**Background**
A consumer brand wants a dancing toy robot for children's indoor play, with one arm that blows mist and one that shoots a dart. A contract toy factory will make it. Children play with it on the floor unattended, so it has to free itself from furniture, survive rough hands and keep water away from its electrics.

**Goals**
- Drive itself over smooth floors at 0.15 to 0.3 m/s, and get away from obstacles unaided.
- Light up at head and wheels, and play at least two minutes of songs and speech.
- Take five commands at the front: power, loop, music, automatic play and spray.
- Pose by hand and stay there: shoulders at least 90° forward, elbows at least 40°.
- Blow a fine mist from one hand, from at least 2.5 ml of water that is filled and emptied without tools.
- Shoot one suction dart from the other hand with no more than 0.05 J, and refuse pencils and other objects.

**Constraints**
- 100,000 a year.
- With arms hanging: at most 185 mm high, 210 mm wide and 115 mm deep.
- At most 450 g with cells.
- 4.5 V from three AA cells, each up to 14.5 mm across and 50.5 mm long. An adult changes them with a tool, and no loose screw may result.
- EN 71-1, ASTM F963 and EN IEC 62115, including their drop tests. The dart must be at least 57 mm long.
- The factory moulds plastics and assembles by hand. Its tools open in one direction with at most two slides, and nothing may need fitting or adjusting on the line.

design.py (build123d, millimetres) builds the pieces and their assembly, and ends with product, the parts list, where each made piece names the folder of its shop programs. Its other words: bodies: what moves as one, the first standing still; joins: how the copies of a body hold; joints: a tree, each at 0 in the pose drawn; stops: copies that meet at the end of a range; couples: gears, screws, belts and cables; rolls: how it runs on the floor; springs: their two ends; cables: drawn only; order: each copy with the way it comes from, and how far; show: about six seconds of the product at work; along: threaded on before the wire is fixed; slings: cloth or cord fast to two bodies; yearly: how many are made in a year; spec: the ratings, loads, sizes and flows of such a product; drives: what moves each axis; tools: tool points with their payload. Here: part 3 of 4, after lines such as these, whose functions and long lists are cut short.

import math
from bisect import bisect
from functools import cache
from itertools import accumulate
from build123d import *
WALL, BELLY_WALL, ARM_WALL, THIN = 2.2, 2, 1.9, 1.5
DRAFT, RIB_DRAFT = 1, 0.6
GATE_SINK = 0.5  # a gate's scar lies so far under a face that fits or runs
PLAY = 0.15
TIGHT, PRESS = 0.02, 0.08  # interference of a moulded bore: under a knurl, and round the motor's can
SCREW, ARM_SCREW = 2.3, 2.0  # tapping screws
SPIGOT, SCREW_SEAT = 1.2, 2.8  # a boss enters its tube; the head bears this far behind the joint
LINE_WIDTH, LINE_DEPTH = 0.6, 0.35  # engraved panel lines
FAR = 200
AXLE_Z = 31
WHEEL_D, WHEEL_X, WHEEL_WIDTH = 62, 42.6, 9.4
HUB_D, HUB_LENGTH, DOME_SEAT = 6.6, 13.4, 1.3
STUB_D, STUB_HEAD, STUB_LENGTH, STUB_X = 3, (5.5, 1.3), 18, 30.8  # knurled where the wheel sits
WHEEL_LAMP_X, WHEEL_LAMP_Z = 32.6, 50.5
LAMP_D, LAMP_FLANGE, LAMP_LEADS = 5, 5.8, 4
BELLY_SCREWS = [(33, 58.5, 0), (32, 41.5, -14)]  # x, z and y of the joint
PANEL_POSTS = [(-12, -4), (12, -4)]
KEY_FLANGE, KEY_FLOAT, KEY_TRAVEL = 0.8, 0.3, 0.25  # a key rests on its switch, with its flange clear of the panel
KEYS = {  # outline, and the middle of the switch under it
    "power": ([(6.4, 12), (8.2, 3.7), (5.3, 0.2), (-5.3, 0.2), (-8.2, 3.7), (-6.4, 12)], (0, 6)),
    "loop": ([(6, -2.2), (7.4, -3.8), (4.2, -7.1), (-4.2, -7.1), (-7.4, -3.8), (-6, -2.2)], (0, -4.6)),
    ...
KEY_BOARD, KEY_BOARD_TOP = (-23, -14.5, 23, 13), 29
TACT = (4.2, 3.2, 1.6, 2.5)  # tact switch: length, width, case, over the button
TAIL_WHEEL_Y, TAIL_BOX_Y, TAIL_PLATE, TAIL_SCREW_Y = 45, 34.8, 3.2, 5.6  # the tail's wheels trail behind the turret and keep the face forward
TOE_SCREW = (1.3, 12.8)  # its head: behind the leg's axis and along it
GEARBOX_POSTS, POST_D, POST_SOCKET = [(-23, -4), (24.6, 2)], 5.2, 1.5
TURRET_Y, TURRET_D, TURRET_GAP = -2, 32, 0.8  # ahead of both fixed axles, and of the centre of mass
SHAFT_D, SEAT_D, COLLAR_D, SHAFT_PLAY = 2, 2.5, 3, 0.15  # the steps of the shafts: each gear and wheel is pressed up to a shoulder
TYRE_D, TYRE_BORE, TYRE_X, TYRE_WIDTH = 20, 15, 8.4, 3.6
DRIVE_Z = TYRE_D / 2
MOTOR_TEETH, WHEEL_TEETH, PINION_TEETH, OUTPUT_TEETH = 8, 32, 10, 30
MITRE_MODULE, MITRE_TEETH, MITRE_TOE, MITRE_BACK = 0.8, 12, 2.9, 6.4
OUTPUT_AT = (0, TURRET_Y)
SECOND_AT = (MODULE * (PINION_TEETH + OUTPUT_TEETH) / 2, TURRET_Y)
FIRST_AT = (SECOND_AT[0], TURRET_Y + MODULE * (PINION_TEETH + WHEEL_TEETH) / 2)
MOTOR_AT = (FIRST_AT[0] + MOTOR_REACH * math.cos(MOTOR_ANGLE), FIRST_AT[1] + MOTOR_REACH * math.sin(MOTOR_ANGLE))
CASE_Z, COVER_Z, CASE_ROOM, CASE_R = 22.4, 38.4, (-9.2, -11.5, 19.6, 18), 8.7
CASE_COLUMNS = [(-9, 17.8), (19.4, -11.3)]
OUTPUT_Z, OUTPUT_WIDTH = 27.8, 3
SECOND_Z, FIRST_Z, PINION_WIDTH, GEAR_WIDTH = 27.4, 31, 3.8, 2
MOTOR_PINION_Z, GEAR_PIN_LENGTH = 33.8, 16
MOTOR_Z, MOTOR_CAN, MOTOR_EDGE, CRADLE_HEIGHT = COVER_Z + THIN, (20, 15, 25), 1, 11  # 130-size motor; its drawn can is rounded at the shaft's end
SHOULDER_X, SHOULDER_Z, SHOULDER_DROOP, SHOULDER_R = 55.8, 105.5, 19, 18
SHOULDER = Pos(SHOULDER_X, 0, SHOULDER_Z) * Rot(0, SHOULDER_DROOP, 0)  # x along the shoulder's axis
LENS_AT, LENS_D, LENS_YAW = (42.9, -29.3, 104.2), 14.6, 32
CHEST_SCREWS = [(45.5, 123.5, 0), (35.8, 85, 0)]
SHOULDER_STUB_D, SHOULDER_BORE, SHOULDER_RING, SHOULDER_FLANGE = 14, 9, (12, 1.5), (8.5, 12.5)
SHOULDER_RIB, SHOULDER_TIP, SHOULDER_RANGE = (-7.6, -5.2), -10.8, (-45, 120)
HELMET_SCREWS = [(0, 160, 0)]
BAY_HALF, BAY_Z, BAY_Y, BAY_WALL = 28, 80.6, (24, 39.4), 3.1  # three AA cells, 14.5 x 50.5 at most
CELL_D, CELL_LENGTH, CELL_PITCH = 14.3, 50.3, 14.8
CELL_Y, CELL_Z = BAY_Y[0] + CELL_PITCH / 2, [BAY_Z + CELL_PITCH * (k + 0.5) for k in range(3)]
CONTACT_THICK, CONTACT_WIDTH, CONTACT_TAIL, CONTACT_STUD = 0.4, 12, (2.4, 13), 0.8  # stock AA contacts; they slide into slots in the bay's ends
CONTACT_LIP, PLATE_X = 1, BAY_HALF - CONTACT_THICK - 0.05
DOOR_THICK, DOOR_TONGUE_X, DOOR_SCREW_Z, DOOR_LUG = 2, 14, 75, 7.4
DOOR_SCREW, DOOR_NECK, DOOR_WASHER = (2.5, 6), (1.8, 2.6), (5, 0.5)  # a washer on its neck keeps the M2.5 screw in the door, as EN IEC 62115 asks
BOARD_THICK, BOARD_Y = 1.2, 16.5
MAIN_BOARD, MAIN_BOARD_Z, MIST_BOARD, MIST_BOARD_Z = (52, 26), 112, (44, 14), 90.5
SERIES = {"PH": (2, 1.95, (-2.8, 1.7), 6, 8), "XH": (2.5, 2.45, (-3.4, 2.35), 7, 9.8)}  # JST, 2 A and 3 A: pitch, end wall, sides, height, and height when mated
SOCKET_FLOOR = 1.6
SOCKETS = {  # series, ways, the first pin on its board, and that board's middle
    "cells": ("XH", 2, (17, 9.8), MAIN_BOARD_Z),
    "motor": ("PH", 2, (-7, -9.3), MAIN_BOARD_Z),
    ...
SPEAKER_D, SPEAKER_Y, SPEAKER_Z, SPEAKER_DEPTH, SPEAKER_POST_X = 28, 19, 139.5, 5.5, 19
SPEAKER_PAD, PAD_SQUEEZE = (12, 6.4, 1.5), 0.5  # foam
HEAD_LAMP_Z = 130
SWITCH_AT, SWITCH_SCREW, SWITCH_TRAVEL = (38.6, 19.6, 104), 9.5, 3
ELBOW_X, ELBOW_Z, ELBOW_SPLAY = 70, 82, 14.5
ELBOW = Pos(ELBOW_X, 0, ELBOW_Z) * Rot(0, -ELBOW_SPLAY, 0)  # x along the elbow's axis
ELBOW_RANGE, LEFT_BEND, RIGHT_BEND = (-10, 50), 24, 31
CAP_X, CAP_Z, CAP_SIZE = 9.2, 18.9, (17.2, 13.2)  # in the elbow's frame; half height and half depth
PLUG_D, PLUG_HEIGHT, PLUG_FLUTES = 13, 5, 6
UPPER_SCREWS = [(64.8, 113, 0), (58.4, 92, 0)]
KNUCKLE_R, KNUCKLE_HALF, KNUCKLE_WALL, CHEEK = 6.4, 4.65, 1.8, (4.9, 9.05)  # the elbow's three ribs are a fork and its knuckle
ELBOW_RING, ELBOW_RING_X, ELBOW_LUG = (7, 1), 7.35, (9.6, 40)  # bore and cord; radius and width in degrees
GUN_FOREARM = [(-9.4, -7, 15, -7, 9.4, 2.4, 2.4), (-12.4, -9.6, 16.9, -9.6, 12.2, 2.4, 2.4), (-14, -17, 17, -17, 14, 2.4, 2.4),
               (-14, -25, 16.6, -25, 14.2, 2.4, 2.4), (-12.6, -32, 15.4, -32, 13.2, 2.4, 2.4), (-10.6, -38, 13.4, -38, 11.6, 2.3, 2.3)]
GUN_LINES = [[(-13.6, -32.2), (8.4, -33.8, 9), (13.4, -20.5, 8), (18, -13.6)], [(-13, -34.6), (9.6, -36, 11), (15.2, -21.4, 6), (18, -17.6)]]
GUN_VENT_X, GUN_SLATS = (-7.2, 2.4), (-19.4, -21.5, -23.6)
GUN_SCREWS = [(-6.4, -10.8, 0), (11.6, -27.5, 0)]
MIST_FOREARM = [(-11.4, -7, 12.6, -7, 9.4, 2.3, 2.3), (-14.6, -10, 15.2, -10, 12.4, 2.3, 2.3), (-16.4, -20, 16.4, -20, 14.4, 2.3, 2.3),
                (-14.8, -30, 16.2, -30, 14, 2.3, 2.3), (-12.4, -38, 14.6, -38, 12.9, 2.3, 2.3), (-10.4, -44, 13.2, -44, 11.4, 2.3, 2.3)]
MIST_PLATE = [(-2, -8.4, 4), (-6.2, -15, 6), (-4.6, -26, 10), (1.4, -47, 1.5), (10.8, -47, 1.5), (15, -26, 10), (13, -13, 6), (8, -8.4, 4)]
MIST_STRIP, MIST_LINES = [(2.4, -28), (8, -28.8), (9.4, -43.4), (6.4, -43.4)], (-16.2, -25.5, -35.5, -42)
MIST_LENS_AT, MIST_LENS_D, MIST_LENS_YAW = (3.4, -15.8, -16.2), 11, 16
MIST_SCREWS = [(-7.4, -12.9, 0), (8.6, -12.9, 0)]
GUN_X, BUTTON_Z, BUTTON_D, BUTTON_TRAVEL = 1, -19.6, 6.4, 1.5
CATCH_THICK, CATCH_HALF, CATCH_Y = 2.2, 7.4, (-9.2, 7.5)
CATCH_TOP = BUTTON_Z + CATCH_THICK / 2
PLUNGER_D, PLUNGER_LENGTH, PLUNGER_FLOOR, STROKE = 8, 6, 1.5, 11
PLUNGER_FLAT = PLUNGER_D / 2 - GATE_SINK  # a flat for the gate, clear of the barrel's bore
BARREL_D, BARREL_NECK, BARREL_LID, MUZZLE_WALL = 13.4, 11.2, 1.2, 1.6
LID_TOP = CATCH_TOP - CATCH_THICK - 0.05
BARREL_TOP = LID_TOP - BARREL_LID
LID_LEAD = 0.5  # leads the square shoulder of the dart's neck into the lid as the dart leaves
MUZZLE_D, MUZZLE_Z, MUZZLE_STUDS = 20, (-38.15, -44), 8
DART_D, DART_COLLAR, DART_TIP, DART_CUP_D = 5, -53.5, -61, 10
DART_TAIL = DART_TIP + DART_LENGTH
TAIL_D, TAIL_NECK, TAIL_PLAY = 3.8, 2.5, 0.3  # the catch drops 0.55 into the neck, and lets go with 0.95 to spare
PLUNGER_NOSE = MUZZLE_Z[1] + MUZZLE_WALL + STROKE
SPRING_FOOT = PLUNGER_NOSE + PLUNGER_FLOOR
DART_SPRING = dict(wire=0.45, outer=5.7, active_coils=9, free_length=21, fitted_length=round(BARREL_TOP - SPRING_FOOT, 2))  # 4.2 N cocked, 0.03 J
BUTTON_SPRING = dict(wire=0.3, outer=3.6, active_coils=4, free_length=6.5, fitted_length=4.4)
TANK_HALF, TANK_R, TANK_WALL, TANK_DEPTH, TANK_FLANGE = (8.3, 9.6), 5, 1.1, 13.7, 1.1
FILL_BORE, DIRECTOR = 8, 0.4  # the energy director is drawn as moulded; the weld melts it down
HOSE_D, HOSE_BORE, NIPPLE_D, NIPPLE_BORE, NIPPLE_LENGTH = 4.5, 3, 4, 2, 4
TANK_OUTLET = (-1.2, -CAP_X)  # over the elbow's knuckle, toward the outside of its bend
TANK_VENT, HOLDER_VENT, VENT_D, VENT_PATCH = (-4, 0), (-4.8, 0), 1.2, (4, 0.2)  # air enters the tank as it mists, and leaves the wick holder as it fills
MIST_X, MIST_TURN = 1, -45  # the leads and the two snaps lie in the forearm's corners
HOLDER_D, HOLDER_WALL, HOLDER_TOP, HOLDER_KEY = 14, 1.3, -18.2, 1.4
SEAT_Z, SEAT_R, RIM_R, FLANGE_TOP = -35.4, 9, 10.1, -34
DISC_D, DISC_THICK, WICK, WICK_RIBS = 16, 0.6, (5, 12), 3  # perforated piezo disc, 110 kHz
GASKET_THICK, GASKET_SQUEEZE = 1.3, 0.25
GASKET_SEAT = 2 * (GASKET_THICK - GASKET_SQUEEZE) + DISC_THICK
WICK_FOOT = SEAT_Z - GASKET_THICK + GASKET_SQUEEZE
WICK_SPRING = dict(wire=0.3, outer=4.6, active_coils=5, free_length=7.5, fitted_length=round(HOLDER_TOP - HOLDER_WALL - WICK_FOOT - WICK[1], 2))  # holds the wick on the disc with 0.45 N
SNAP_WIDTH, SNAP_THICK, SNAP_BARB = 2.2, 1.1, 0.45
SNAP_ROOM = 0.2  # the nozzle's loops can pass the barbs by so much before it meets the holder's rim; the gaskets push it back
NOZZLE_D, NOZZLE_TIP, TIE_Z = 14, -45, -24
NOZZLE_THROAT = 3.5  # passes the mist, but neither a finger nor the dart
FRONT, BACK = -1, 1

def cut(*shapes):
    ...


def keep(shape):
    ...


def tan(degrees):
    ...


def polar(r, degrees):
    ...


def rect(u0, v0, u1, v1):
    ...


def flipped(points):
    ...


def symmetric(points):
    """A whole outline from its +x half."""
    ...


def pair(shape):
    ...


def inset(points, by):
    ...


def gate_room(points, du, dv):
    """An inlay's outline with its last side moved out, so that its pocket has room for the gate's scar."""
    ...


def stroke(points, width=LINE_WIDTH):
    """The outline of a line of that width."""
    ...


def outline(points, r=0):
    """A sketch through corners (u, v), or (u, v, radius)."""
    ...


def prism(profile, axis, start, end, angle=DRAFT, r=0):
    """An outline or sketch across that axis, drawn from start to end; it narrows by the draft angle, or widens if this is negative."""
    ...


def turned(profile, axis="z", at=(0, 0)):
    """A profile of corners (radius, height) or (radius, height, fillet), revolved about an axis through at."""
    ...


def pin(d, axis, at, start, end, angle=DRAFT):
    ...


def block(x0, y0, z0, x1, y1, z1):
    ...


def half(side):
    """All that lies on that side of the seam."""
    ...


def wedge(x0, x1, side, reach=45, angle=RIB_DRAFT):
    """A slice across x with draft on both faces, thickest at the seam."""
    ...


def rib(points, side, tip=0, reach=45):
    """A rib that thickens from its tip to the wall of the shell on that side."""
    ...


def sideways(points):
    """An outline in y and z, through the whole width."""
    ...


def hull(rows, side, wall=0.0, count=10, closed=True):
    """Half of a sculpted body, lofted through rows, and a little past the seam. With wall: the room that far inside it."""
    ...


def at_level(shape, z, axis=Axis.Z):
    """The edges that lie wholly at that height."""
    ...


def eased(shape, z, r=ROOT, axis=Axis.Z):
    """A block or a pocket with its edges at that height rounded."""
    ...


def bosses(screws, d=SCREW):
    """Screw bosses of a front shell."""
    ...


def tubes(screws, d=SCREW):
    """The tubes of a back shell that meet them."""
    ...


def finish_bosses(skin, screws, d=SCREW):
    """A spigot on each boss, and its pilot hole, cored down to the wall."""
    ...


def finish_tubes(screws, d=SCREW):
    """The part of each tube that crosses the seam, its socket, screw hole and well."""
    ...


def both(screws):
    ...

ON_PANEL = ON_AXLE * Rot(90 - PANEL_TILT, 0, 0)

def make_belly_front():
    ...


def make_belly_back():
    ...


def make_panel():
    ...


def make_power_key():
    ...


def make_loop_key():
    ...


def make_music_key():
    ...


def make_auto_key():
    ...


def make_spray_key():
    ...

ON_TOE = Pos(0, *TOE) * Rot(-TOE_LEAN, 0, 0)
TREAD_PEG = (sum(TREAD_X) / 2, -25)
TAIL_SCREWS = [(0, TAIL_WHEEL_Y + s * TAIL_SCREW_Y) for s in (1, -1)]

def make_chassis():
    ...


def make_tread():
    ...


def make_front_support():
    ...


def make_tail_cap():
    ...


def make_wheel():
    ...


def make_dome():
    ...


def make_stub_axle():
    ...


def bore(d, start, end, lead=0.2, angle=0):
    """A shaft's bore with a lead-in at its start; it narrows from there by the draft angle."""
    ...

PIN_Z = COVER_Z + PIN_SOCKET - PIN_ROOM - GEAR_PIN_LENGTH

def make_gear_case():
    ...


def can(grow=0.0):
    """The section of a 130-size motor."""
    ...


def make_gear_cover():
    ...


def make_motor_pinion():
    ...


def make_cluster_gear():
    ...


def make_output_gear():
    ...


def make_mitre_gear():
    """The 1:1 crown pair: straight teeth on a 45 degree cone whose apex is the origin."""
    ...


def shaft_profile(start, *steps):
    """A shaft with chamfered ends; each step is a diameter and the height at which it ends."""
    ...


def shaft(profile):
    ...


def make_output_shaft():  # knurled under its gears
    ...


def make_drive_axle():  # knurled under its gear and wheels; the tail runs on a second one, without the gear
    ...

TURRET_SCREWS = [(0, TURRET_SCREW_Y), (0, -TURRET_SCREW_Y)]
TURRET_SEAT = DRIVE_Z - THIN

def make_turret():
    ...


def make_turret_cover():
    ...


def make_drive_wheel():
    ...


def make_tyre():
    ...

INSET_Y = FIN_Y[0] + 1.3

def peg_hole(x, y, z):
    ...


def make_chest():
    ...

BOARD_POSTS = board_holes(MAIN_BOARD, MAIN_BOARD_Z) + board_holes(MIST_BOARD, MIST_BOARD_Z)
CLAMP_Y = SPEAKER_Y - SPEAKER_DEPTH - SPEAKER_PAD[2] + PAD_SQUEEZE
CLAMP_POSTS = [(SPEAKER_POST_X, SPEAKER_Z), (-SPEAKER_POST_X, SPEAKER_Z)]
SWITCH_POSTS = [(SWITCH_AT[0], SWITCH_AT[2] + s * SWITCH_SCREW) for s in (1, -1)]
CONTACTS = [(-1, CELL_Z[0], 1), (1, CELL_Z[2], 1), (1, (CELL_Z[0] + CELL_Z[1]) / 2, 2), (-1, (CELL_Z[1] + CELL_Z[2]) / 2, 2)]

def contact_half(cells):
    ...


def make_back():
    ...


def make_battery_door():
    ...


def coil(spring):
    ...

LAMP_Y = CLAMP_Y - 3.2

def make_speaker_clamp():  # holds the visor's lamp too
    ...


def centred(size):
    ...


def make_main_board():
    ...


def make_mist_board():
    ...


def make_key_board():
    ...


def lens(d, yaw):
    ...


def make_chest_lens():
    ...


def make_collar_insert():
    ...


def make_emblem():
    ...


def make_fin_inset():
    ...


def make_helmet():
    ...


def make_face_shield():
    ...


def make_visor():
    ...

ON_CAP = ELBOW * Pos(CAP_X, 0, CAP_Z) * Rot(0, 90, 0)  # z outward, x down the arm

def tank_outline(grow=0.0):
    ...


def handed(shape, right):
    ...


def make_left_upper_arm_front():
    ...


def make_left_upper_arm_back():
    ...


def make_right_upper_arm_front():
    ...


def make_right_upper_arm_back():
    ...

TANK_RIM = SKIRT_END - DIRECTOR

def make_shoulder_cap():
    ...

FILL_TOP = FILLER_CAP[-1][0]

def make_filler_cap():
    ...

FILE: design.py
def make_fill_plug():
    r, bore_r = PLUG_D / 2, FILL_BORE / 2
    with BuildPart() as plug:
        add(turned([(0, -3.6), (bore_r - 0.3, -3.6), (bore_r + 0.28, -2.8), (bore_r + 0.28, 0), (r, 0), (r - 0.4, PLUG_HEIGHT, 1.6), (0, PLUG_HEIGHT)]))
        cut(*[Rot(0, 0, 360 * k / PLUG_FLUTES) * prism(rect(r - 1.3, -1.9, r + 1, 1.9), "z", 1.2, PLUG_HEIGHT + 1, -DRAFT, 0.6) for k in range(PLUG_FLUTES)])
        cut(pin(4.6, "z", (0, 0), -3.6, PLUG_HEIGHT - 2.5))
    return plug.part


def nipple(root):
    """The profile of a hose nipple with its lead-in, standing on a wall at root."""
    r, tip = NIPPLE_D / 2, root + NIPPLE_LENGTH
    return [(0, root - 0.5), (r + 0.03, root - 0.5), (r - 0.02, tip - 0.8), (HOSE_BORE / 2, tip), (0, tip)]


def make_tank():
    x, r, floor = TANK_HALF[0], TANK_WALL / 2, TANK_WALL - TANK_DEPTH
    with BuildPart() as tank:
        add(eased(prism(tank_outline(), "z", TANK_RIM, -TANK_DEPTH, RIB_DRAFT), -TANK_DEPTH, r + TANK_WALL))
        add(prism(tank_outline(TANK_FLANGE), "z", TANK_RIM, TANK_RIM - 1.2))
        fillet(tank.faces().filter_by(Plane.XY).sort_by(Axis.Z)[1].inner_wires()[0].edges(), r)
        add(turned(nipple(x), "x", TANK_OUTLET))
        cut(eased(prism(tank_outline(-TANK_WALL), "z", TANK_RIM, floor, RIB_DRAFT), floor, r))
        cut(pin(NIPPLE_BORE, "x", TANK_OUTLET, x - 2, x + NIPPLE_LENGTH, 0), pin(VENT_D, "z", TANK_VENT, -TANK_DEPTH, 0, 0))
    return tank.part


# ---------------------------------------------------------------- forearms: the elbow's axis is x, and the hand points down

@cache
def gun_hull(side, wall=0.0):
    return hull(GUN_FOREARM, side, wall, 12)


@cache
def mist_hull(side, wall=0.0):
    return hull(MIST_FOREARM, side, wall, 12)


def knuckle(side):
    """The elbow's middle knuckle with its neck and trunnions, and in front the two lugs that end the bend."""
    x, r = KNUCKLE_HALF, KNUCKLE_R
    with BuildPart() as part:
        add(pin(2 * r, "x", (0, 0), -x, x, 0))
        add(sideways(rect(-r, -8.2, r, 0)))
        if side == FRONT:
            reach, width = ELBOW_LUG
            z, y = polar(reach, width)
            add(pair(prism([(0, 0), (0, reach), (-y, z)], "x", x - KNUCKLE_WALL - 0.2, x, 0)))
        keep(wedge(-x, x, side))
        d, end = ELBOW_RING[0], ELBOW_RING_X + 0.55
        add(turned([(0, -end), (d / 2 - 0.3, -end), (d / 2, 0.3 - end), (d / 2, end - 0.3), (d / 2 - 0.3, end), (0, end)], "x"))
        keep(half(side))
    return part.part


def knuckle_room(side):
    """The way through the knuckle for hose and wires, open at the top for the whole bend."""
    x, r = KNUCKLE_HALF - KNUCKLE_WALL, KNUCKLE_R - 1.4
    return sideways([(-r, -9.4), (r, -9.4), (r, 3.4), (r + 3, 10), (-r - 6, 10), (-r - 6, 2), (-r, 1.6)]) & wedge(-x, x, side)


def forearm(side, shape, screws, ribs, details=(), grooves=None):
    with BuildPart() as room:
        add(shape(side, THIN))
        cut(*(bosses if side == FRONT else tubes)(screws, ARM_SCREW), *ribs)
    with BuildPart() as arm:
        add(shape(side))
        if grooves:
            cut(Compound(grooves) - shape(side, LINE_DEPTH))
        if details:
            add(details)
        keep(half(side))
        add(knuckle(side))
        cut(room.part)
        if side == FRONT:
            finish_bosses(shape(side), screws, ARM_SCREW)
        else:
            finish_tubes(screws, ARM_SCREW)
    return arm.part


ON_GUN = Pos(GUN_X, 0, 0)


def wrist_bore():
    return ON_GUN * pin(BARREL_NECK + 0.2, "z", (0, 0), -35, -41, 0)


def tail_way():
    """Room for the dart's tail, from the catch up into the knuckle."""
    return ON_GUN * pin(TAIL_D + 0.8, "z", (0, 0), CATCH_TOP - 0.8, DART_TAIL + 0.8, 0)


def button_hole():
    """It is narrowest at the wall's inside, and widens both ways."""
    r, y = BUTTON_D / 2 + 0.3, THIN - GUN_FOREARM[2][4]
    return turned([(0, 0.5), (r - y * tan(DRAFT), 0.5), (r, y), (r + 0.1, -20), (0, -20)], "y", (GUN_X, BUTTON_Z))


def gun_forearm(side):
    top = CATCH_TOP + 0.2
    ribs = [rib(rect(GUN_X - 7.4, top + 0.15, GUN_X + 7.4, top + 1.6), side), rib(rect(GUN_X - 8.6, BARREL_TOP - 3.65, GUN_X + 10, BARREL_TOP - 2.45), side)]
    if side == FRONT:
        ribs += [rib(rect(GUN_X + s * 4.6, BARREL_TOP - 0.5, GUN_X + s * 6, top + 0.6), side, CATCH_Y[0]) for s in (1, -1)]
    else:
        ribs += [pin(6.6, "y", (GUN_X, BUTTON_Z), CATCH_Y[1] + BUTTON_TRAVEL, 20, -DRAFT)]
    front = side == FRONT
    with BuildPart() as arm:
        slats = [prism(rect(GUN_VENT_X[0], z - 0.8, GUN_VENT_X[1], z + 0.8), "y", -5, -20, 0, 0.5) & gun_hull(side, -0.45) for z in GUN_SLATS if front]
        add(forearm(side, gun_hull, GUN_SCREWS, ribs, slats, [prism(stroke(line), "y", -side * 0.5, side * 20, 0) for line in GUN_LINES]))
        cut(knuckle_room(side) & block(-9, -20, -6.8, 9, 20, 20))
        cut(tail_way(), ON_GUN * pin(BARREL_D + 0.3, "z", (0, 0), BARREL_TOP, BARREL_TOP - 5.5, 0))
        cut(wrist_bore())
        if front:
            cut(button_hole())
        else:
            cut(pin(BUTTON_SPRING["outer"] + 0.4, "y", (GUN_X, BUTTON_Z), CATCH_Y[1] + BUTTON_SPRING["fitted_length"], 0, 0))
    return arm.part


@cache
def make_left_forearm_front():
    return gun_forearm(FRONT)


@cache
def make_left_forearm_back():
    return gun_forearm(BACK)


PLATE_RISE = 1.4
NOZZLE_TOP = SEAT_Z - GASKET_SEAT
NOZZLE_JOINT, NOZZLE_SEAT = NOZZLE_TOP - 0.6, NOZZLE_TOP - 1.7
ON_MIST_LENS = Pos(MIST_LENS_AT) * Rot(0, 0, MIST_LENS_YAW)


def mist_plate(rise):
    """The armour plate's surface, which runs on past the wrist."""
    rows = MIST_FOREARM + [(-8.6, -48, 12, -48, 10.2, 2.3, 2.3)]
    return hull(rows, FRONT, -rise, 12)


def mist_armour():
    """The raised plate with its lip over the wrist, and the seat of the lens."""
    x, y, z = MIST_LENS_AT
    under_lip = mist_plate(-0.2) - rib(rect(-20, MIST_FOREARM[-1][1] - 0.1, 20, 0), FRONT)
    seat = turned([(0, y - 2.5), (MIST_LENS_D / 2 + 0.4, y - 2.5), (MIST_LENS_D / 2 + 3, y + 8), (0, y + 8)], "y", (x, z))
    return [(prism(MIST_PLATE, "y", 0.5, -20) & mist_plate(PLATE_RISE)) - under_lip, seat & ON_MIST_LENS * half(BACK)]


def nozzle_bore():
    return pin(NOZZLE_D + 0.3, "z", (MIST_X, 0), NOZZLE_SEAT + 1, -48, 0)


def mist_forearm(side):
    front, cradle = side == FRONT, FLANGE_TOP + 0.9
    ribs = [rib(rect(MIST_X - x, z - 0.6, MIST_X + x, z + 0.6), side) for x, z in ((6, NOZZLE_SEAT - 0.9), (4, cradle))]
    lines = [prism(stroke([(-18, z), (1 - 6 * (z > -20) if front else 18, z)]), "y", -side * 0.5, side * 20, 0) for z in MIST_LINES]
    with BuildPart() as arm:
        add(forearm(side, mist_hull, MIST_SCREWS, ribs, mist_armour() if front else [], lines))
        cut(knuckle_room(side))
        cut(pin(HOLDER_D + 0.5, "z", (MIST_X, 0), cradle + 2, cradle - 2, 0), nozzle_bore())
        if front:
            cut(prism(inset(gate_room(MIST_STRIP, 0, 0.1 - GATE_SINK), -PLAY), "y", -5, -20, 0, 0.8) - mist_plate(PLATE_RISE - 0.8), peg_hole(*MIST_LENS_AT))
            cut(block(MIST_X - HOLDER_KEY / 2 - 0.1, -HOLDER_D / 2 - 1.7, cradle - 2, MIST_X + HOLDER_KEY / 2 + 0.1, 0, cradle + 2))
    return handed(arm.part, True)


@cache
def make_right_forearm_front():
    return mist_forearm(FRONT)


@cache
def make_right_forearm_back():
    return mist_forearm(BACK)


def make_forearm_lens():
    return lens(MIST_LENS_D, -MIST_LENS_YAW)


@cache
def make_forearm_strip():
    with BuildPart() as strip:
        add(prism(MIST_STRIP, "y", -5, -20, 0, 0.7) & mist_plate(PLATE_RISE + 0.3))
        cut(mist_plate(PLATE_RISE - 0.77))
        mirror(about=Plane.YZ, mode=Mode.REPLACE)
    return strip.part


# ---------------------------------------------------------------- launcher, on the barrel's axis

BARREL_GROOVE, BARREL_BORE = MUZZLE_Z[0] + THIN + 0.45, PLUNGER_D + 0.75

@cache
def make_barrel():
    r, neck, head, (top, tip) = BARREL_D / 2, BARREL_NECK / 2, MUZZLE_D / 2, MUZZLE_Z
    with BuildPart() as part:
        add(turned([(0, BARREL_TOP), (r - 0.1, BARREL_TOP), (r + 0.08, BARREL_GROOVE), (neck, BARREL_GROOVE), (neck, top), (head, top), (head - 0.1, top - 3.1, 0.6),
                    (head - 0.9, top - 3.2), (head - 1, top - 5, 0.6), (head - 3.6, tip), (0, tip)]))
        add([Rot(0, 0, 360 * k / MUZZLE_STUDS) * turned([(0, top - 3), (1.35, top - 3), (1.25, tip - 1, 1), (0, tip - 1)], "z", (head - 2.9, 0)) for k in range(MUZZLE_STUDS)])
        cut(turned([(r + 0.2, top), (head - 1.5, top), (head - 1.7, top - 2), (r + 0.3, top - 2)]))
        cut(pin(BARREL_BORE, "z", (0, 0), BARREL_TOP, tip + MUZZLE_WALL, RIB_DRAFT))
        # The mouth is too narrow for a pencil, and only the dart's neck holds the launcher cocked
        cut(bore(DART_D + 0.3, tip, tip + 2, lead=0.4))
    return part.part


def make_plunger():  # a cup on the spring, round the dart's tail
    r, hole, room, top = PLUNGER_D / 2, (TAIL_D + TAIL_PLAY) / 2, DART_SPRING["outer"] / 2 + 0.15, PLUNGER_NOSE + PLUNGER_LENGTH
    with BuildPart() as plunger:
        add(turned([(room + 0.06, top), (r - 0.02, top), (r + 0.04, SPRING_FOOT), (r, PLUNGER_NOSE, 0.4), (hole, PLUNGER_NOSE), (hole, SPRING_FOOT - 0.5), (hole + 0.35, SPRING_FOOT), (room, SPRING_FOOT)]))
        flat = rect(-PLUNGER_D, -PLUNGER_D, PLUNGER_FLAT, PLUNGER_D)
        keep(prism(flat, "z", SPRING_FOOT, top) + prism(flat, "z", SPRING_FOOT, PLUNGER_NOSE))
        cut(prism(rect(0, -1.8, r, 1.8), "z", SPRING_FOOT, top, -DRAFT))  # the wall is left open along the flat
    return plunger.part


def make_barrel_lid():  # seats the spring, guides the dart's tail and carries the catch
    r, hole, spigot = BARREL_D / 2 - 0.1, (TAIL_D + TAIL_PLAY) / 2, BARREL_BORE / 2 - 0.05
    with BuildPart() as lid:
        add(turned([(hole, LID_TOP - LID_LEAD), (hole + LID_LEAD, LID_TOP), (r, LID_TOP), (r, BARREL_TOP), (spigot, BARREL_TOP), (spigot - 0.04, BARREL_TOP - 1.2), (spigot - 1.05, BARREL_TOP - 1.2), (spigot - 1.15, BARREL_TOP),
                    (hole + 0.35, BARREL_TOP), (hole, BARREL_TOP + 0.5)]))
    return lid.part


def make_fire_button():
    """The button is one piece with the catch, whose edge stands in the dart's neck; the dart's tail pushes it aside by a ramp."""
    low, (front, back), r = CATCH_TOP - CATCH_THICK, CATCH_Y, TAIL_D / 2
    edge = TAIL_NECK / 2 + 0.1
    with BuildPart() as button:
        add(prism(symmetric([(2.6, -13.4), (2.6, front), (CATCH_HALF, front, 1), (CATCH_HALF, back, 2)]), "z", low, CATCH_TOP, 0))
        add(turned([(0, -13), (BUTTON_D / 2 - 0.1, -13), (BUTTON_D / 2, -13.4), (BUTTON_D / 2, -14.9, 0.3), (BUTTON_D / 2 - 0.6, -15), (BUTTON_D / 2 - 0.7, -16.7, 1.4), (0, -16.8)], "y", (0, BUTTON_Z)))
        add(pin(2, "y", (0, BUTTON_Z), back - 0.5, back + 1.4, 0))
        ramp = [(-r - BUTTON_TRAVEL - 0.5, low - 1), (edge + 2.3, low - 1), (edge, CATCH_TOP - 0.7), (edge, CATCH_TOP + 1), (-r - BUTTON_TRAVEL - 0.5, CATCH_TOP + 1)]
        cut(prism(ramp, "x", -r - 0.4, r + 0.4, 0))
    return button.part


def make_dart_spring():
    return coil(DART_SPRING)


def make_button_spring():
    return coil(BUTTON_SPRING)


DART_PLUG = [(1.1, DART_COLLAR), (1.1, DART_COLLAR - 1.8), (1.7, DART_COLLAR - 2), (1.6, DART_COLLAR - 3.2), (0, DART_COLLAR - 3.2)]  # the knob that the cup is moulded over


def make_dart_stem():
    r, tail, neck = DART_D / 2, TAIL_D / 2, TAIL_NECK / 2
    # Tail, neck, and the shoulder that the plunger pushes on
    inside = [(0, DART_TAIL), (1, DART_TAIL), (tail, DART_TAIL - 1.8), (tail, CATCH_TOP), (neck, CATCH_TOP), (neck, CATCH_TOP - 1.4), (tail, CATCH_TOP - 2.4), (tail, PLUNGER_NOSE), (r, PLUNGER_NOSE)]
    with BuildPart() as stem:
        add(turned([*inside, (r, DART_COLLAR + 2.6), (r + 0.45, DART_COLLAR + 2.2), (r + 0.45, DART_COLLAR), *DART_PLUG]))
        # Flutes that keep the wall thin
        cut(*[prism(rect(-0.8, -43, 0.8, PLUNGER_NOSE - 2), "y", s * 0.7, s * 3, -3, 0.6) for s in (1, -1)])
    return stem.part


def make_dart_cup():
    r = DART_D / 2 + 0.5
    with BuildPart() as cup:
        add(turned([(r, DART_COLLAR), (r + 0.15, DART_TIP + 2.6, 1), (DART_CUP_D / 2, DART_TIP + 0.9, 0.4), (DART_CUP_D / 2, DART_TIP), (DART_CUP_D / 2 - 0.9, DART_TIP),
                    (1.6, DART_TIP + 2), (0, DART_TIP + 2.2), *DART_PLUG[::-1]]))
    return cup.part


# ---------------------------------------------------------------- mist unit, on the nozzle's axis

SNAP_R = RIM_R + PLAY
HOLDER_INLET = polar(MIST_X - 0.2, -MIST_TURN)  # under the elbow's knuckle


def make_wick_holder():
    r, bore_r, roof, rim = HOLDER_D / 2, HOLDER_D / 2 - HOLDER_WALL, HOLDER_TOP - HOLDER_WALL, NOZZLE_JOINT + SNAP_ROOM
    with BuildPart() as holder:
        add(turned([(0, HOLDER_TOP), (r - 0.1, HOLDER_TOP), (r + 0.1, FLANGE_TOP), (RIM_R, FLANGE_TOP), (RIM_R - 0.06, rim), (SEAT_R + 0.04, rim), (SEAT_R, SEAT_Z),
                    (bore_r, SEAT_Z), (bore_r - 0.2, roof), (0, roof)]))
        add(turned(nipple(HOLDER_TOP), "z", HOLDER_INLET))
        guide = prism(rect(WICK[0] / 2 + 0.25, -0.55, bore_r + 0.2, 0.55), "z", SEAT_Z + 0.5, roof + 0.1, -RIB_DRAFT)
        add([Rot(0, 0, 360 * k / WICK_RIBS) * guide for k in range(WICK_RIBS)])
        add(Rot(0, 0, -MIST_TURN) * prism(rect(-HOLDER_KEY / 2, -r - 1.4, HOLDER_KEY / 2, 0.5 - r), "z", FLANGE_TOP, FLANGE_TOP + 2.5))
        add([prism([(s * (RIM_R - 0.4), FLANGE_TOP), (s * (SNAP_R + SNAP_BARB), FLANGE_TOP), (s * (RIM_R - 0.4), FLANGE_TOP - 2.6)], "x", -SNAP_WIDTH / 2, SNAP_WIDTH / 2, 0) for s in (1, -1)])
        cut(pin(NIPPLE_BORE, "z", HOLDER_INLET, roof, 0, 0), pin(VENT_D, "z", HOLDER_VENT, roof, HOLDER_TOP, 0))
        cut(prism(rect(SEAT_R - 1, -1.15, RIM_R + 1, 1.15), "z", NOZZLE_JOINT, SEAT_Z - 0.5))  # for the disc's leads
    return holder.part


def make_nozzle():
    tube, throat, loop = NOZZLE_D / 2, NOZZLE_THROAT / 2, SNAP_WIDTH / 2 + 1.4
    with BuildPart() as nozzle:
        add(turned([(throat, NOZZLE_TOP), (SEAT_R - 0.05, NOZZLE_TOP), (SEAT_R - 0.05, NOZZLE_JOINT), (RIM_R, NOZZLE_JOINT), (RIM_R, NOZZLE_SEAT), (tube, NOZZLE_SEAT),
                    (tube - 0.1, NOZZLE_TIP, 0.6), (tube - 1.4, NOZZLE_TIP), (tube - 1.5, NOZZLE_SEAT + 0.1), (throat + 0.9, NOZZLE_SEAT + 0.3)]))
        # Two loops snap over the holder's barbs and keep the gaskets squeezed
        ring = turned([(RIM_R - 1, NOZZLE_SEAT), (SNAP_R + SNAP_THICK - 0.4, NOZZLE_SEAT), (SNAP_R + SNAP_THICK, NOZZLE_JOINT), (SNAP_R + SNAP_THICK - 0.06, FLANGE_TOP + 1.4),
                       (SNAP_R + 0.06, FLANGE_TOP + 1.4), (SNAP_R, NOZZLE_JOINT), (RIM_R - 1, NOZZLE_JOINT)])
        window = rect(-SNAP_WIDTH / 2 - PLAY, FLANGE_TOP - 3, SNAP_WIDTH / 2 + PLAY, FLANGE_TOP)
        add((ring & block(-loop, -FAR, -FAR, loop, FAR, 0)) - prism(window, "y", -20, 20, 0))
    return nozzle.part


def make_wick_spring():
    return coil(WICK_SPRING)


def make_gasket():  # one on each face of the disc
    r = DISC_D / 2
    with BuildPart() as gasket:
        add(turned([(r - 2.3, 0), (r + 0.05, 0), (r + 0.05, -DISC_THICK / 2), (SEAT_R - 0.1, -DISC_THICK / 2), (SEAT_R - 0.1, GASKET_THICK - GASKET_SQUEEZE),
                    (r - 0.5, GASKET_THICK - GASKET_SQUEEZE), (r - 0.8, GASKET_THICK), (r - 1.8, GASKET_THICK), (r - 2.3, GASKET_THICK - GASKET_SQUEEZE)]))
        cut(block(r - 0.2, -1.1, -DISC_THICK, r + 2, 1.1, 0.15))  # for the leads, outside the sealing bead
    return gasket.part


# ---------------------------------------------------------------- bought parts

def solid(*shapes):
    with BuildPart() as part:
        add(shapes)
    return part.part


def tapping_screw(d, length):
    head, height = 1.9 * d, 0.83 * d
    with BuildPart() as screw:
        add(turned([(0, -length), (0.25, -length), (d / 2, 0.8 * d - length), (d / 2, 0), (head / 2, 0), (head / 2, height, 0.4 * d), (0, height)]))
        cut(*[Rot(0, 0, a) * block(-0.5 * d, -0.25, height - 0.9, 0.5 * d, 0.25, height) for a in (0, 90)])
    return screw.part


def make_shell_screw():
    return tapping_screw(SCREW, 8)


def make_short_screw():
    return tapping_screw(SCREW, 6)


def make_arm_screw():
    return tapping_screw(ARM_SCREW, 8)


def make_switch_screw():
    return tapping_screw(ARM_SCREW, 6)


def make_toe_screw():
    return tapping_screw(SCREW, 10)


def make_door_screw():
    (d, length), (neck, plain) = DOOR_SCREW, DOOR_NECK
    with BuildPart() as screw:
        add(turned([(0, -length), (d / 2 - 0.3, -length), (d / 2, 0.3 - length), (d / 2, -plain), (neck / 2, -plain), (neck / 2, 0), (d, 0), (d, 2.1, 1.1), (0, 2.1)]))
        cut(*[Rot(0, 0, a) * block(-1.4, -0.3, 1, 1.4, 0.3, 2.1) for a in (0, 90)])
    return screw.part


def make_door_washer():
    r, (d, thick) = DOOR_NECK[0] / 2 + 0.05, DOOR_WASHER
    return solid(turned(rect(r, 0, d / 2, thick)))


def make_door_insert():
    r = DOOR_SCREW[0] / 2
    return solid(turned(rect(r, -4, r + 0.5, 0)))


def contact(cells, spring=None, stud=None):
    """A contact plate that faces -z, with barbs on its edges, and its crimped spring and its stud at those places along x. A single one has a solder tail."""
    w, h, t = contact_half(cells), CONTACT_WIDTH / 2, CONTACT_THICK
    with BuildPart() as plate:
        add(prism(rect(-w, -h, w, h), "z", 0, t, 0, 0.8))
        add(pair(prism([(w - 0.1, -1.5), (w + 0.15, -0.5), (w + 0.15, 0.5), (w - 0.1, 1.5)], "z", 0, t, 0)))
        if cells == 1:
            add(prism(rect(-CONTACT_TAIL[0] / 2, -CONTACT_TAIL[1], CONTACT_TAIL[0] / 2, 0), "z", 0, t, 0))
        if spring is not None:
            reach = 2 * PLATE_X - CONTACT_STUD - CELL_LENGTH + 0.3  # a coil of 8 free length, drawn a little into the cell that it presses
            add(turned([(3.5, 0), (4.1, 0), (2.6, -reach), (2, -reach)], "z", (spring, 0)))
        if stud is not None:
            add(turned([(0, 0), (2.9, 0), (2.1, -CONTACT_STUD), (0, -CONTACT_STUD)], "z", (stud, 0)))
            cut(turned([(0, t), (2.7, t), (1.9, t - CONTACT_STUD), (0, t - CONTACT_STUD)], "z", (stud, 0)))
    return plate.part


def make_minus_contact():
    return contact(1, spring=0)


def make_plus_contact():
    return contact(1, stud=0)


def make_bridge_contact():
    return contact(2, -CELL_PITCH / 2, CELL_PITCH / 2)


def socket_outline(series, ways, grow=0.0):
    pitch, end, (front, back), _, _ = SERIES[series]
    return rect(-end - grow, front - grow, (ways - 1) * pitch + end + grow, back + grow)


def socket_key(series, ways, grow=0.0):
    pitch, _, (front, _), _, _ = SERIES[series]
    return rect(-0.5 - grow, front - grow, (ways - 1) * pitch + 0.5 + grow, 0)


def socket(series, ways):
    """An upright JST header, its first pin at the origin; the gap in its wall takes the plug's key."""
    height = SERIES[series][3]
    with BuildPart() as header:
        add(prism(socket_outline(series, ways), "z", 0, height, 0))
        cut(prism(socket_outline(series, ways, -0.5), "z", SOCKET_FLOOR, height, 0), prism(socket_key(series, ways, 0.1), "z", SOCKET_FLOOR, height, 0))
    return header.part


def plug(series, ways):
    mated = SERIES[series][4]
    with BuildPart() as housing:
        add([prism(points, "z", SOCKET_FLOOR, mated, 0) for points in (socket_outline(series, ways, TIGHT - 0.5), socket_key(series, ways))])
        add(prism(socket_outline(series, ways), "z", mated - 0.8, mated, 0))
    return housing.part


def make_xh2_socket():
    return socket("XH", 2)


def make_ph2_socket():
    return socket("PH", 2)


def make_ph3_socket():
    return socket("PH", 3)


def make_ph4_socket():
    return socket("PH", 4)


def make_xh2_plug():
    return plug("XH", 2)


def make_ph2_plug():
    return plug("PH", 2)


def make_ph3_plug():
    return plug("PH", 3)


def make_ph4_plug():
    return plug("PH", 4)


MOTOR_TAG = (4.2, -5.8)


def make_motor():
    length = MOTOR_CAN[2]
    with BuildPart() as motor:
        extrude(can(), -length)
        fillet(at_level(motor, 0), MOTOR_EDGE)
        add([pin(6, "z", (0, 0), 0, 1.5, 0), pin(10, "z", (0, 0), -length, -length - 2, 0)])
        x, y = MOTOR_TAG
        add(pair(block(x - 0.15, -y - 1, -length - 3.5, x + 0.15, -y + 1, -length)))
        cut(pin(SHAFT_D + 0.06, "z", (0, 0), 2, -length, 0))
    return motor.part


def make_motor_shaft():
    return solid(pin(SHAFT_D, "z", (0, 0), 8, 0.2 - MOTOR_CAN[2], 0))


def make_capacitor():
    """A ceramic disc whose leads reach the motor's tags."""
    x = MOTOR_TAG[0] - 0.15
    return solid(turned([(0, -1), (2.2, -1, 0.8), (2.2, 1, 0.8), (0, 1)], "y", (0, 1.8)), pin(0.5, "x", (0, 0), -x, x, 0))


def make_gear_pin():
    return shaft(shaft_profile(0, (SHAFT_D, GEAR_PIN_LENGTH)))


def make_cell():
    return solid(turned([(0, 0), (CELL_D / 2, 0, 0.4), (CELL_D / 2, CELL_LENGTH - 1.2, 0.4), (2.55, CELL_LENGTH - 1.2), (2.55, CELL_LENGTH), (0, CELL_LENGTH)]))


def make_lamp():
    r = LAMP_D / 2
    return solid(turned([(0, 0), (LAMP_FLANGE / 2, 0), (LAMP_FLANGE / 2, 1), (r, 1), (r, 8.6, r - 0.05), (0, 8.6)]), *pair(block(1, -0.25, -LAMP_LEADS, 1.5, 0.25, 0)))


def o_ring(bore_d, cord):
    with BuildPart() as ring:
        Torus((bore_d + cord) / 2, cord / 2)
    return ring.part


def make_shoulder_ring():
    return o_ring(*SHOULDER_RING)


def make_elbow_ring():
    return o_ring(*ELBOW_RING)


SPEAKER_TAG_R, SPEAKER_TAGS = 11, (150, 128)


def make_speaker():
    r = SPEAKER_D / 2
    tags = [Rot(0, 0, a) * block(SPEAKER_TAG_R - 1, -0.8, -3.2, SPEAKER_TAG_R + 1, 0.8, -2) for a in SPEAKER_TAGS]
    return solid(turned([(0, -1.4), (5, -1), (r - 2, -0.5), (r - 2, 0), (r, 0), (r, -2), (8, -3), (7, -3), (7, -SPEAKER_DEPTH), (0, -SPEAKER_DEPTH)]), *tags)


def make_speaker_pad():
    return solid(prism(rect(*centred(SPEAKER_PAD)), "z", 0, SPEAKER_PAD[2], 0))


SWITCH_TAG, SWITCH_PITCH = 9, 4.7


def make_switch():
    """A slide switch on an ear plate: the knob stands along +z and slides along y."""
    with BuildPart() as switch:
        add([block(-3.4, -SWITCH_SCREW - 2.4, -0.5, 3.4, SWITCH_SCREW + 2.4, 0), block(-3.4, -6.4, -6, 3.4, 6.4, 0)])
        add([block(-0.9, y - 0.2, -SWITCH_TAG, 0.9, y + 0.2, -6) for y in (-SWITCH_PITCH, 0, SWITCH_PITCH)])
        cut(*[pin(ARM_SCREW + 0.2, "z", (0, s * SWITCH_SCREW), -1, 1, 0) for s in (1, -1)])
        cut(block(-1.55, -1.5 - SWITCH_TRAVEL / 2, -1, 1.55, 1.5 + SWITCH_TRAVEL / 2, 1), block(-2.05, -2.6 - SWITCH_TRAVEL / 2, -3.05, 2.05, 2.6 + SWITCH_TRAVEL / 2, -0.95))
    return switch.part


def make_switch_knob():
    return solid(block(-1.5, -1.5, -1, 1.5, 1.5, 10.4), block(-2, -2.5, -3, 2, 2.5, -1))


def make_tact_switch():
    length, width, height, _ = TACT
    with BuildPart() as case:
        add(block(-length / 2, -width / 2, 0, length / 2, width / 2, height))
        cut(turned([(0, 0.7 - KEY_TRAVEL), (1.35, 0.7 - KEY_TRAVEL), (1.35, 1.2), (1.05, 1.2), (1.05, height), (0, height)]))
    return case.part


def make_tact_button():
    return solid(turned([(0, 0.7), (1.3, 0.7), (1.3, 1.2), (1, 1.2), (1, TACT[3]), (0, TACT[3])]))


def make_mist_disc():
    return solid(pin(DISC_D, "z", (0, 0), -DISC_THICK / 2, DISC_THICK / 2, 0))


def make_cable_tie():
    """Drawn tight round the wick holder and the disc's two leads."""
    r = HOLDER_D / 2
    with BuildPart() as tie:
        with BuildSketch():
            Circle(r + 0.7)
            add(outline(rect(0, -1.9, r + 1.7, 1.9), 0.9))
            Circle(r - 0.04, mode=Mode.SUBTRACT)
            add(outline(rect(0, -1, r + 1, 1), 0.4), mode=Mode.SUBTRACT)
        extrude(amount=1.25, both=True)
        add(Rot(0, 0, 36) * block(r + 0.1, -2.2, -2.2, r + 3.2, 2.2, 2.2))
    return tie.part


def make_vent_patch():
    return solid(pin(VENT_PATCH[0], "z", (0, 0), 0, VENT_PATCH[1], 0))


def make_wick():
    return solid(pin(WICK[0], "z", (0, 0), 0, WICK[1], 0))


# ---------------------------------------------------------------- places

def meshing(teeth, at, mate_teeth, mate_at, mate_turn):
    """The turn of a gear whose gaps take the teeth of its mate."""
    line = math.degrees(math.atan2(at[1] - mate_at[1], at[0] - mate_at[0]))
    return line + 180 + ((line - mate_turn) * mate_teeth / 360 + 0.5) * 360 / teeth


SECOND_TURN = meshing(PINION_TEETH, SECOND_AT, OUTPUT_TEETH, OUTPUT_AT, 0)
FIRST_TURN = meshing(PINION_TEETH, FIRST_AT, WHEEL_TEETH, SECOND_AT, SECOND_TURN)
MOTOR_TURN = meshing(MOTOR_TEETH, MOTOR_AT, WHEEL_TEETH, FIRST_AT, FIRST_TURN)
FORWARD, BACKWARD, DOWN = Rot(90, 0, 0), Rot(-90, 0, 0), Rot(180, 0, 0)  # where a piece's z points
OUTWARD = {1: Rot(0, 90, 0), -1: Rot(0, -90, 0)}
ON_TURRET, ON_MOTOR = Pos(0, TURRET_Y, 0), Pos(*MOTOR_AT, MOTOR_Z) * DOWN
AXLES_Y = (TURRET_Y, TAIL_WHEEL_Y)
ON_SWITCH = Pos(SWITCH_AT) * BACKWARD
RIGHT_SHOULDER = Pos(-SHOULDER_X, 0, SHOULDER_Z) * Rot(0, -SHOULDER_DROOP, 0)
RIGHT_ELBOW = Pos(-ELBOW_X, 0, ELBOW_Z) * Rot(0, ELBOW_SPLAY, 0)
ON_FILLER = RIGHT_ELBOW * Pos(-CAP_X, 0, CAP_Z) * OUTWARD[-1] * Rot(0, 0, 180)
LEFT_HAND, RIGHT_HAND = ELBOW * Rot(-LEFT_BEND, 0, 0), RIGHT_ELBOW * Rot(-RIGHT_BEND, 0, 0)
ON_BARREL, ON_NOZZLE = LEFT_HAND * ON_GUN, RIGHT_HAND * Pos(-MIST_X, 0, 0) * Rot(0, 0, MIST_TURN)
DISC_Z = SEAT_Z - GASKET_SEAT / 2
CELL_WAYS = (1, -1, 1)  # where each cell's plus points


def make_hose():  # from the tank down through the elbow's knuckle and round its bend to the wick holder, stretched over a nipple at each end
    grip, bore_r, r = NIPPLE_D / 2 - 0.02, HOSE_BORE / 2, HOSE_D / 2
    cuff = turned([(grip, 0.2), (grip + 0.6, 0.2), (grip + 0.6, NIPPLE_LENGTH - 1), (r, NIPPLE_LENGTH), (bore_r, NIPPLE_LENGTH), (grip, NIPPLE_LENGTH - 0.8)])
    inlet, outlet = ON_FILLER * Pos(TANK_HALF[0], *TANK_OUTLET) * OUTWARD[1], ON_NOZZLE * Pos(*HOLDER_INLET, HOLDER_TOP)
    start, end = ((frame * Pos(0, 0, NIPPLE_LENGTH)).position for frame in (inlet, outlet))
    onward, arriving = (start - inlet.position).normalized(), (outlet.position - end).normalized()
    with BuildPart() as hose:
        with BuildLine() as run:
            Bezier(start, start + onward * 5.5, end - arriving * 6, end)
        with BuildSketch(Plane(start, z_dir=onward)):
            Circle(r)
            Circle(bore_r, mode=Mode.SUBTRACT)
        sweep(path=run.wire())
        add([inlet * cuff, outlet * cuff])
    return hose.part


def from_behind(screws):
    return [Pos(x, y + SCREW_SEAT, z) * BACKWARD for x, z, y in screws]


def on_contact(side, z):
    return Plane((side * PLATE_X, CELL_Y, z), x_dir=(0, 0, -side), z_dir=(side, 0, 0)).location


def on_socket(name):
    _, _, (x, z), board_z = SOCKETS[name]
    return Pos(x, BOARD_Y - BOARD_THICK, board_z + z) * FORWARD


def on_sockets(series, ways):
    return [on_socket(name) for name, row in SOCKETS.items() if row[:2] == (series, ways)]


if __name__ == "__main__":
    shell_screw, short_screw, arm_screw, lamp = make_shell_screw(), make_short_screw(), make_arm_screw(), make_lamp()
    assembly = Compound(children=[
        Pos() * make_chassis(),  # Chassis-1
        *[Pos(s * TREAD_PEG[0], 0, AXLE_Z) * make_tread() for s in (1, -1)],  # Tread
        ON_TOE * make_front_support(),  # Front support-1
        Pos() * make_tail_cap(),  # Tail cap-1
        ON_TOE * Pos(0, *TOE_SCREW) * make_toe_screw(),  # Toe screw-1
        *[Pos(*at, TURRET_SEAT) * DOWN * shell_screw for at in TAIL_SCREWS],  # Tail screw
        Pos() * make_belly_front(),  # Belly front-1
        Pos() * make_belly_back(),  # Belly back-1
        *[at * shell_screw for at in from_behind(both(BELLY_SCREWS))],  # Belly screw
        ON_PANEL * make_panel(),  # Panel-1
        ON_PANEL * make_power_key(),  # Power key-1
        ON_PANEL * make_loop_key(),  # Loop key-1
        ON_PANEL * make_music_key(),  # Music key-1
        ON_PANEL * make_auto_key(),  # Auto key-1
        ON_PANEL * make_spray_key(),  # Spray key-1
        ON_PANEL * Pos(0, 0, KEY_BOARD_TOP - BOARD_THICK) * make_key_board(),  # Key board-1
        *[ON_PANEL * Pos(*at, KEY_BOARD_TOP) * make_tact_switch() for _, at in KEYS.values()],  # Tact switch
        *[ON_PANEL * Pos(*at, KEY_BOARD_TOP) * make_tact_button() for _, at in KEYS.values()],  # Tact button
        *[ON_PANEL * Pos(*at, KEY_BOARD_TOP - BOARD_THICK) * DOWN * short_screw for at in PANEL_POSTS],  # Panel screw
        *[Pos(s * WHEEL_X, 0, AXLE_Z) * OUTWARD[s] * make_wheel() for s in (1, -1)],  # Wheel
        *[Pos(s * WHEEL_X, 0, AXLE_Z) * OUTWARD[s] * make_dome() for s in (1, -1)],  # Dome
        *[Pos(s * (WHEEL_X + HUB_LENGTH + DOME_SEAT), 0, AXLE_Z) * OUTWARD[s] * short_screw for s in (1, -1)],  # Dome screw
        *[Pos(s * STUB_X, 0, AXLE_Z) * OUTWARD[s] * make_stub_axle() for s in (1, -1)],  # Stub axle
        *[Pos(s * WHEEL_LAMP_X, 0, WHEEL_LAMP_Z) * OUTWARD[s] * lamp for s in (1, -1)],  # Wheel lamp
        Pos() * make_gear_case(),  # Gear case-1
        Pos() * make_gear_cover(),  # Gear cover-1
        *[Pos(*at, MOTOR_Z) * shell_screw for at in CASE_COLUMNS],  # Cover screw
        *[Pos(*at, CASE_Z + THIN + 0.3) * shell_screw for at in GEARBOX_POSTS],  # Gearbox screw
        ON_MOTOR * make_motor(),  # Motor-1
        ON_MOTOR * make_motor_shaft(),  # Motor shaft-1
        Pos(MOTOR_AT[0], MOTOR_AT[1] + MOTOR_TAG[1] - 0.6, MOTOR_Z + MOTOR_CAN[2] + 2.6) * make_capacitor(),  # Motor capacitor-1
        Pos(*MOTOR_AT, MOTOR_PINION_Z) * Rot(0, 0, MOTOR_TURN) * make_motor_pinion(),  # Motor pinion-1
        Pos(*FIRST_AT, FIRST_Z) * Rot(0, 0, FIRST_TURN) * make_cluster_gear(),  # Cluster gear-1
        Pos(*SECOND_AT, SECOND_Z) * Rot(0, 0, SECOND_TURN) * make_cluster_gear(),  # Cluster gear-2
        *[Pos(*at, PIN_Z) * make_gear_pin() for at in (FIRST_AT, SECOND_AT)],  # Gear pin
        Pos(*OUTPUT_AT, OUTPUT_Z) * make_output_gear(),  # Output gear-1
        Pos(*OUTPUT_AT) * make_output_shaft(),  # Output shaft-1
        ON_TURRET * Pos(0, 0, DRIVE_Z) * make_mitre_gear(),  # Mitre gear-1
        ON_TURRET * Pos(0, 0, DRIVE_Z) * OUTWARD[1] * Rot(0, 0, 180 / MITRE_TEETH) * make_mitre_gear(),  # Mitre gear-2
        ON_TURRET * make_turret(),  # Turret-1
        ON_TURRET * make_turret_cover(),  # Turret cover-1
        *[ON_TURRET * Pos(*at, TURRET_SEAT) * DOWN * shell_screw for at in TURRET_SCREWS],  # Turret screw
        *[Pos(0, y, DRIVE_Z) * OUTWARD[1] * make_drive_axle() for y in AXLES_Y],  # Drive axle
        *[Pos(s * TYRE_X, y, DRIVE_Z) * OUTWARD[s] * make_drive_wheel() for y in AXLES_Y for s in (1, -1)],  # Drive wheel
        *[Pos(s * TYRE_X, y, DRIVE_Z) * OUTWARD[s] * make_tyre() for y in AXLES_Y for s in (1, -1)],  # Tyre
        Pos() * make_chest(),  # Chest-1
        Pos() * make_collar_insert(),  # Collar insert-1
        Pos() * make_emblem(),  # Emblem-1
        *[Pos(s * LENS_AT[0], *LENS_AT[1:]) * Rot(0, 90 - 90 * s, 0) * make_chest_lens() for s in (1, -1)],  # Chest lens
        *[Pos(0, INSET_Y - 0.6, 0) * Rot(0, 0, 90 - 90 * s) * make_fin_inset() for s in (1, -1)],  # Fin inset
        Pos() * make_helmet(),  # Helmet-1
        Pos() * make_face_shield(),  # Face shield-1
        Pos() * make_visor(),  # Visor-1
        Pos() * make_back(),  # Back-1
        *[at * shell_screw for at in from_behind(both(CHEST_SCREWS) + HELMET_SCREWS)],  # Back screw
        Pos() * make_battery_door(),  # Battery door-1
        Pos(0, BAY_Y[1] + DOOR_THICK, DOOR_SCREW_Z) * BACKWARD * make_door_screw(),  # Door screw-1
        Pos(0, BAY_Y[1] + 0.05, DOOR_SCREW_Z) * BACKWARD * make_door_washer(),  # Door washer-1
        Pos(0, BAY_Y[1], DOOR_SCREW_Z) * BACKWARD * make_door_insert(),  # Door insert-1
        on_contact(*CONTACTS[0][:2]) * make_minus_contact(),  # Minus contact-1
        on_contact(*CONTACTS[1][:2]) * make_plus_contact(),  # Plus contact-1
        *[on_contact(s, z) * Rot(0, 0, 90 - 90 * s) * make_bridge_contact() for s, z, _ in CONTACTS[2:]],  # Bridge contact
        *[Pos(s * (PLATE_X - CONTACT_STUD - CELL_LENGTH), CELL_Y, z) * OUTWARD[s] * make_cell() for s, z in zip(CELL_WAYS, CELL_Z)],  # Cell
        Pos(0, BOARD_Y, MAIN_BOARD_Z) * FORWARD * make_main_board(),  # Main board-1
        Pos(0, BOARD_Y, MIST_BOARD_Z) * FORWARD * make_mist_board(),  # Mist board-1
        *[Pos(x, BOARD_Y - BOARD_THICK, z) * FORWARD * short_screw for x, z in BOARD_POSTS],  # Board screw
        *[at * make_xh2_socket() for at in on_sockets("XH", 2)],  # XH2 socket
        *[at * make_ph2_socket() for at in on_sockets("PH", 2)],  # PH2 socket
        *[at * make_ph3_socket() for at in on_sockets("PH", 3)],  # PH3 socket
        *[at * make_ph4_socket() for at in on_sockets("PH", 4)],  # PH4 socket
        *[at * make_xh2_plug() for at in on_sockets("XH", 2)],  # XH2 plug
        *[at * make_ph2_plug() for at in on_sockets("PH", 2)],  # PH2 plug
        *[at * make_ph3_plug() for at in on_sockets("PH", 3)],  # PH3 plug
        *[at * make_ph4_plug() for at in on_sockets("PH", 4)],  # PH4 plug
        Pos(0, SPEAKER_Y, SPEAKER_Z) * BACKWARD * make_speaker(),  # Speaker-1
        Pos() * make_speaker_clamp(),  # Speaker clamp-1
        Pos(0, CLAMP_Y, SPEAKER_Z) * BACKWARD * make_speaker_pad(),  # Speaker pad-1
        *[Pos(x, CLAMP_Y - THIN, z) * FORWARD * shell_screw for x, z in CLAMP_POSTS],  # Clamp screw
        Pos(0, LAMP_Y, HEAD_LAMP_Z) * FORWARD * lamp,  # Visor lamp-1
        ON_SWITCH * make_switch(),  # Switch-1
        ON_SWITCH * Pos(0, -SWITCH_TRAVEL / 2, 0) * make_switch_knob(),  # Switch knob-1
        *[Pos(x, SWITCH_AT[1] - 0.5, z) * FORWARD * make_switch_screw() for x, z in SWITCH_POSTS],  # Switch screw
        Pos() * make_left_upper_arm_front(),  # Left upper arm front-1

        Pos() * make_left_upper_arm_back(),  # Left upper arm back-1
        Pos() * make_right_upper_arm_front(),  # Right upper arm front-1
        Pos() * make_right_upper_arm_back(),  # Right upper arm back-1
        *[at * arm_screw for at in from_behind(both(UPPER_SCREWS))],  # Upper arm screw
        *[at * Pos(s * sum(SHOULDER_RIB) / 2, 0, 0) * OUTWARD[1] * make_shoulder_ring() for s, at in ((1, SHOULDER), (-1, RIGHT_SHOULDER))],  # Shoulder ring
        ON_CAP * make_shoulder_cap(),  # Shoulder cap-1
        ON_FILLER * make_filler_cap(),  # Filler cap-1
        ON_FILLER * make_tank(),  # Tank-1
        ON_FILLER * Pos(0, 0, FILL_TOP) * make_fill_plug(),  # Fill plug-1
        *[at * Pos(s * ELBOW_RING_X, 0, 0) * OUTWARD[1] * make_elbow_ring() for at in (LEFT_HAND, RIGHT_HAND) for s in (1, -1)],  # Elbow ring
        LEFT_HAND * make_left_forearm_front(),  # Left forearm front-1
        LEFT_HAND * make_left_forearm_back(),  # Left forearm back-1
        RIGHT_HAND * make_right_forearm_front(),  # Right forearm front-1
        RIGHT_HAND * make_right_forearm_back(),  # Right forearm back-1
        *[hand * at * arm_screw for hand, screws in ((LEFT_HAND, GUN_SCREWS), (RIGHT_HAND, flipped(MIST_SCREWS))) for at in from_behind(screws)],  # Forearm screw
        RIGHT_HAND * Pos(-MIST_LENS_AT[0], *MIST_LENS_AT[1:]) * make_forearm_lens(),  # Forearm lens-1
        RIGHT_HAND * make_forearm_strip(),  # Forearm strip-1
        ON_BARREL * make_barrel(),  # Barrel-1
        ON_BARREL * make_barrel_lid(),  # Barrel lid-1
        ON_BARREL * make_plunger(),  # Plunger-1
        ON_BARREL * Pos(0, 0, SPRING_FOOT) * make_dart_spring(),  # Dart spring-1
        ON_BARREL * make_fire_button(),  # Fire button-1
        ON_BARREL * Pos(0, CATCH_Y[1], BUTTON_Z) * BACKWARD * make_button_spring(),  # Button spring-1
        ON_BARREL * make_dart_stem(),  # Dart stem-1
        ON_BARREL * make_dart_cup(),  # Dart cup-1
        ON_NOZZLE * make_wick_holder(),  # Wick holder-1
        ON_NOZZLE * Pos(0, 0, WICK_FOOT + WICK[1]) * make_wick_spring(),  # Wick spring-1
        ON_NOZZLE * make_nozzle(),  # Nozzle-1
        *[ON_NOZZLE * Pos(0, 0, DISC_Z) * turn * Pos(0, 0, DISC_THICK / 2) * make_gasket() for turn in (Rot(), DOWN)],  # Gasket
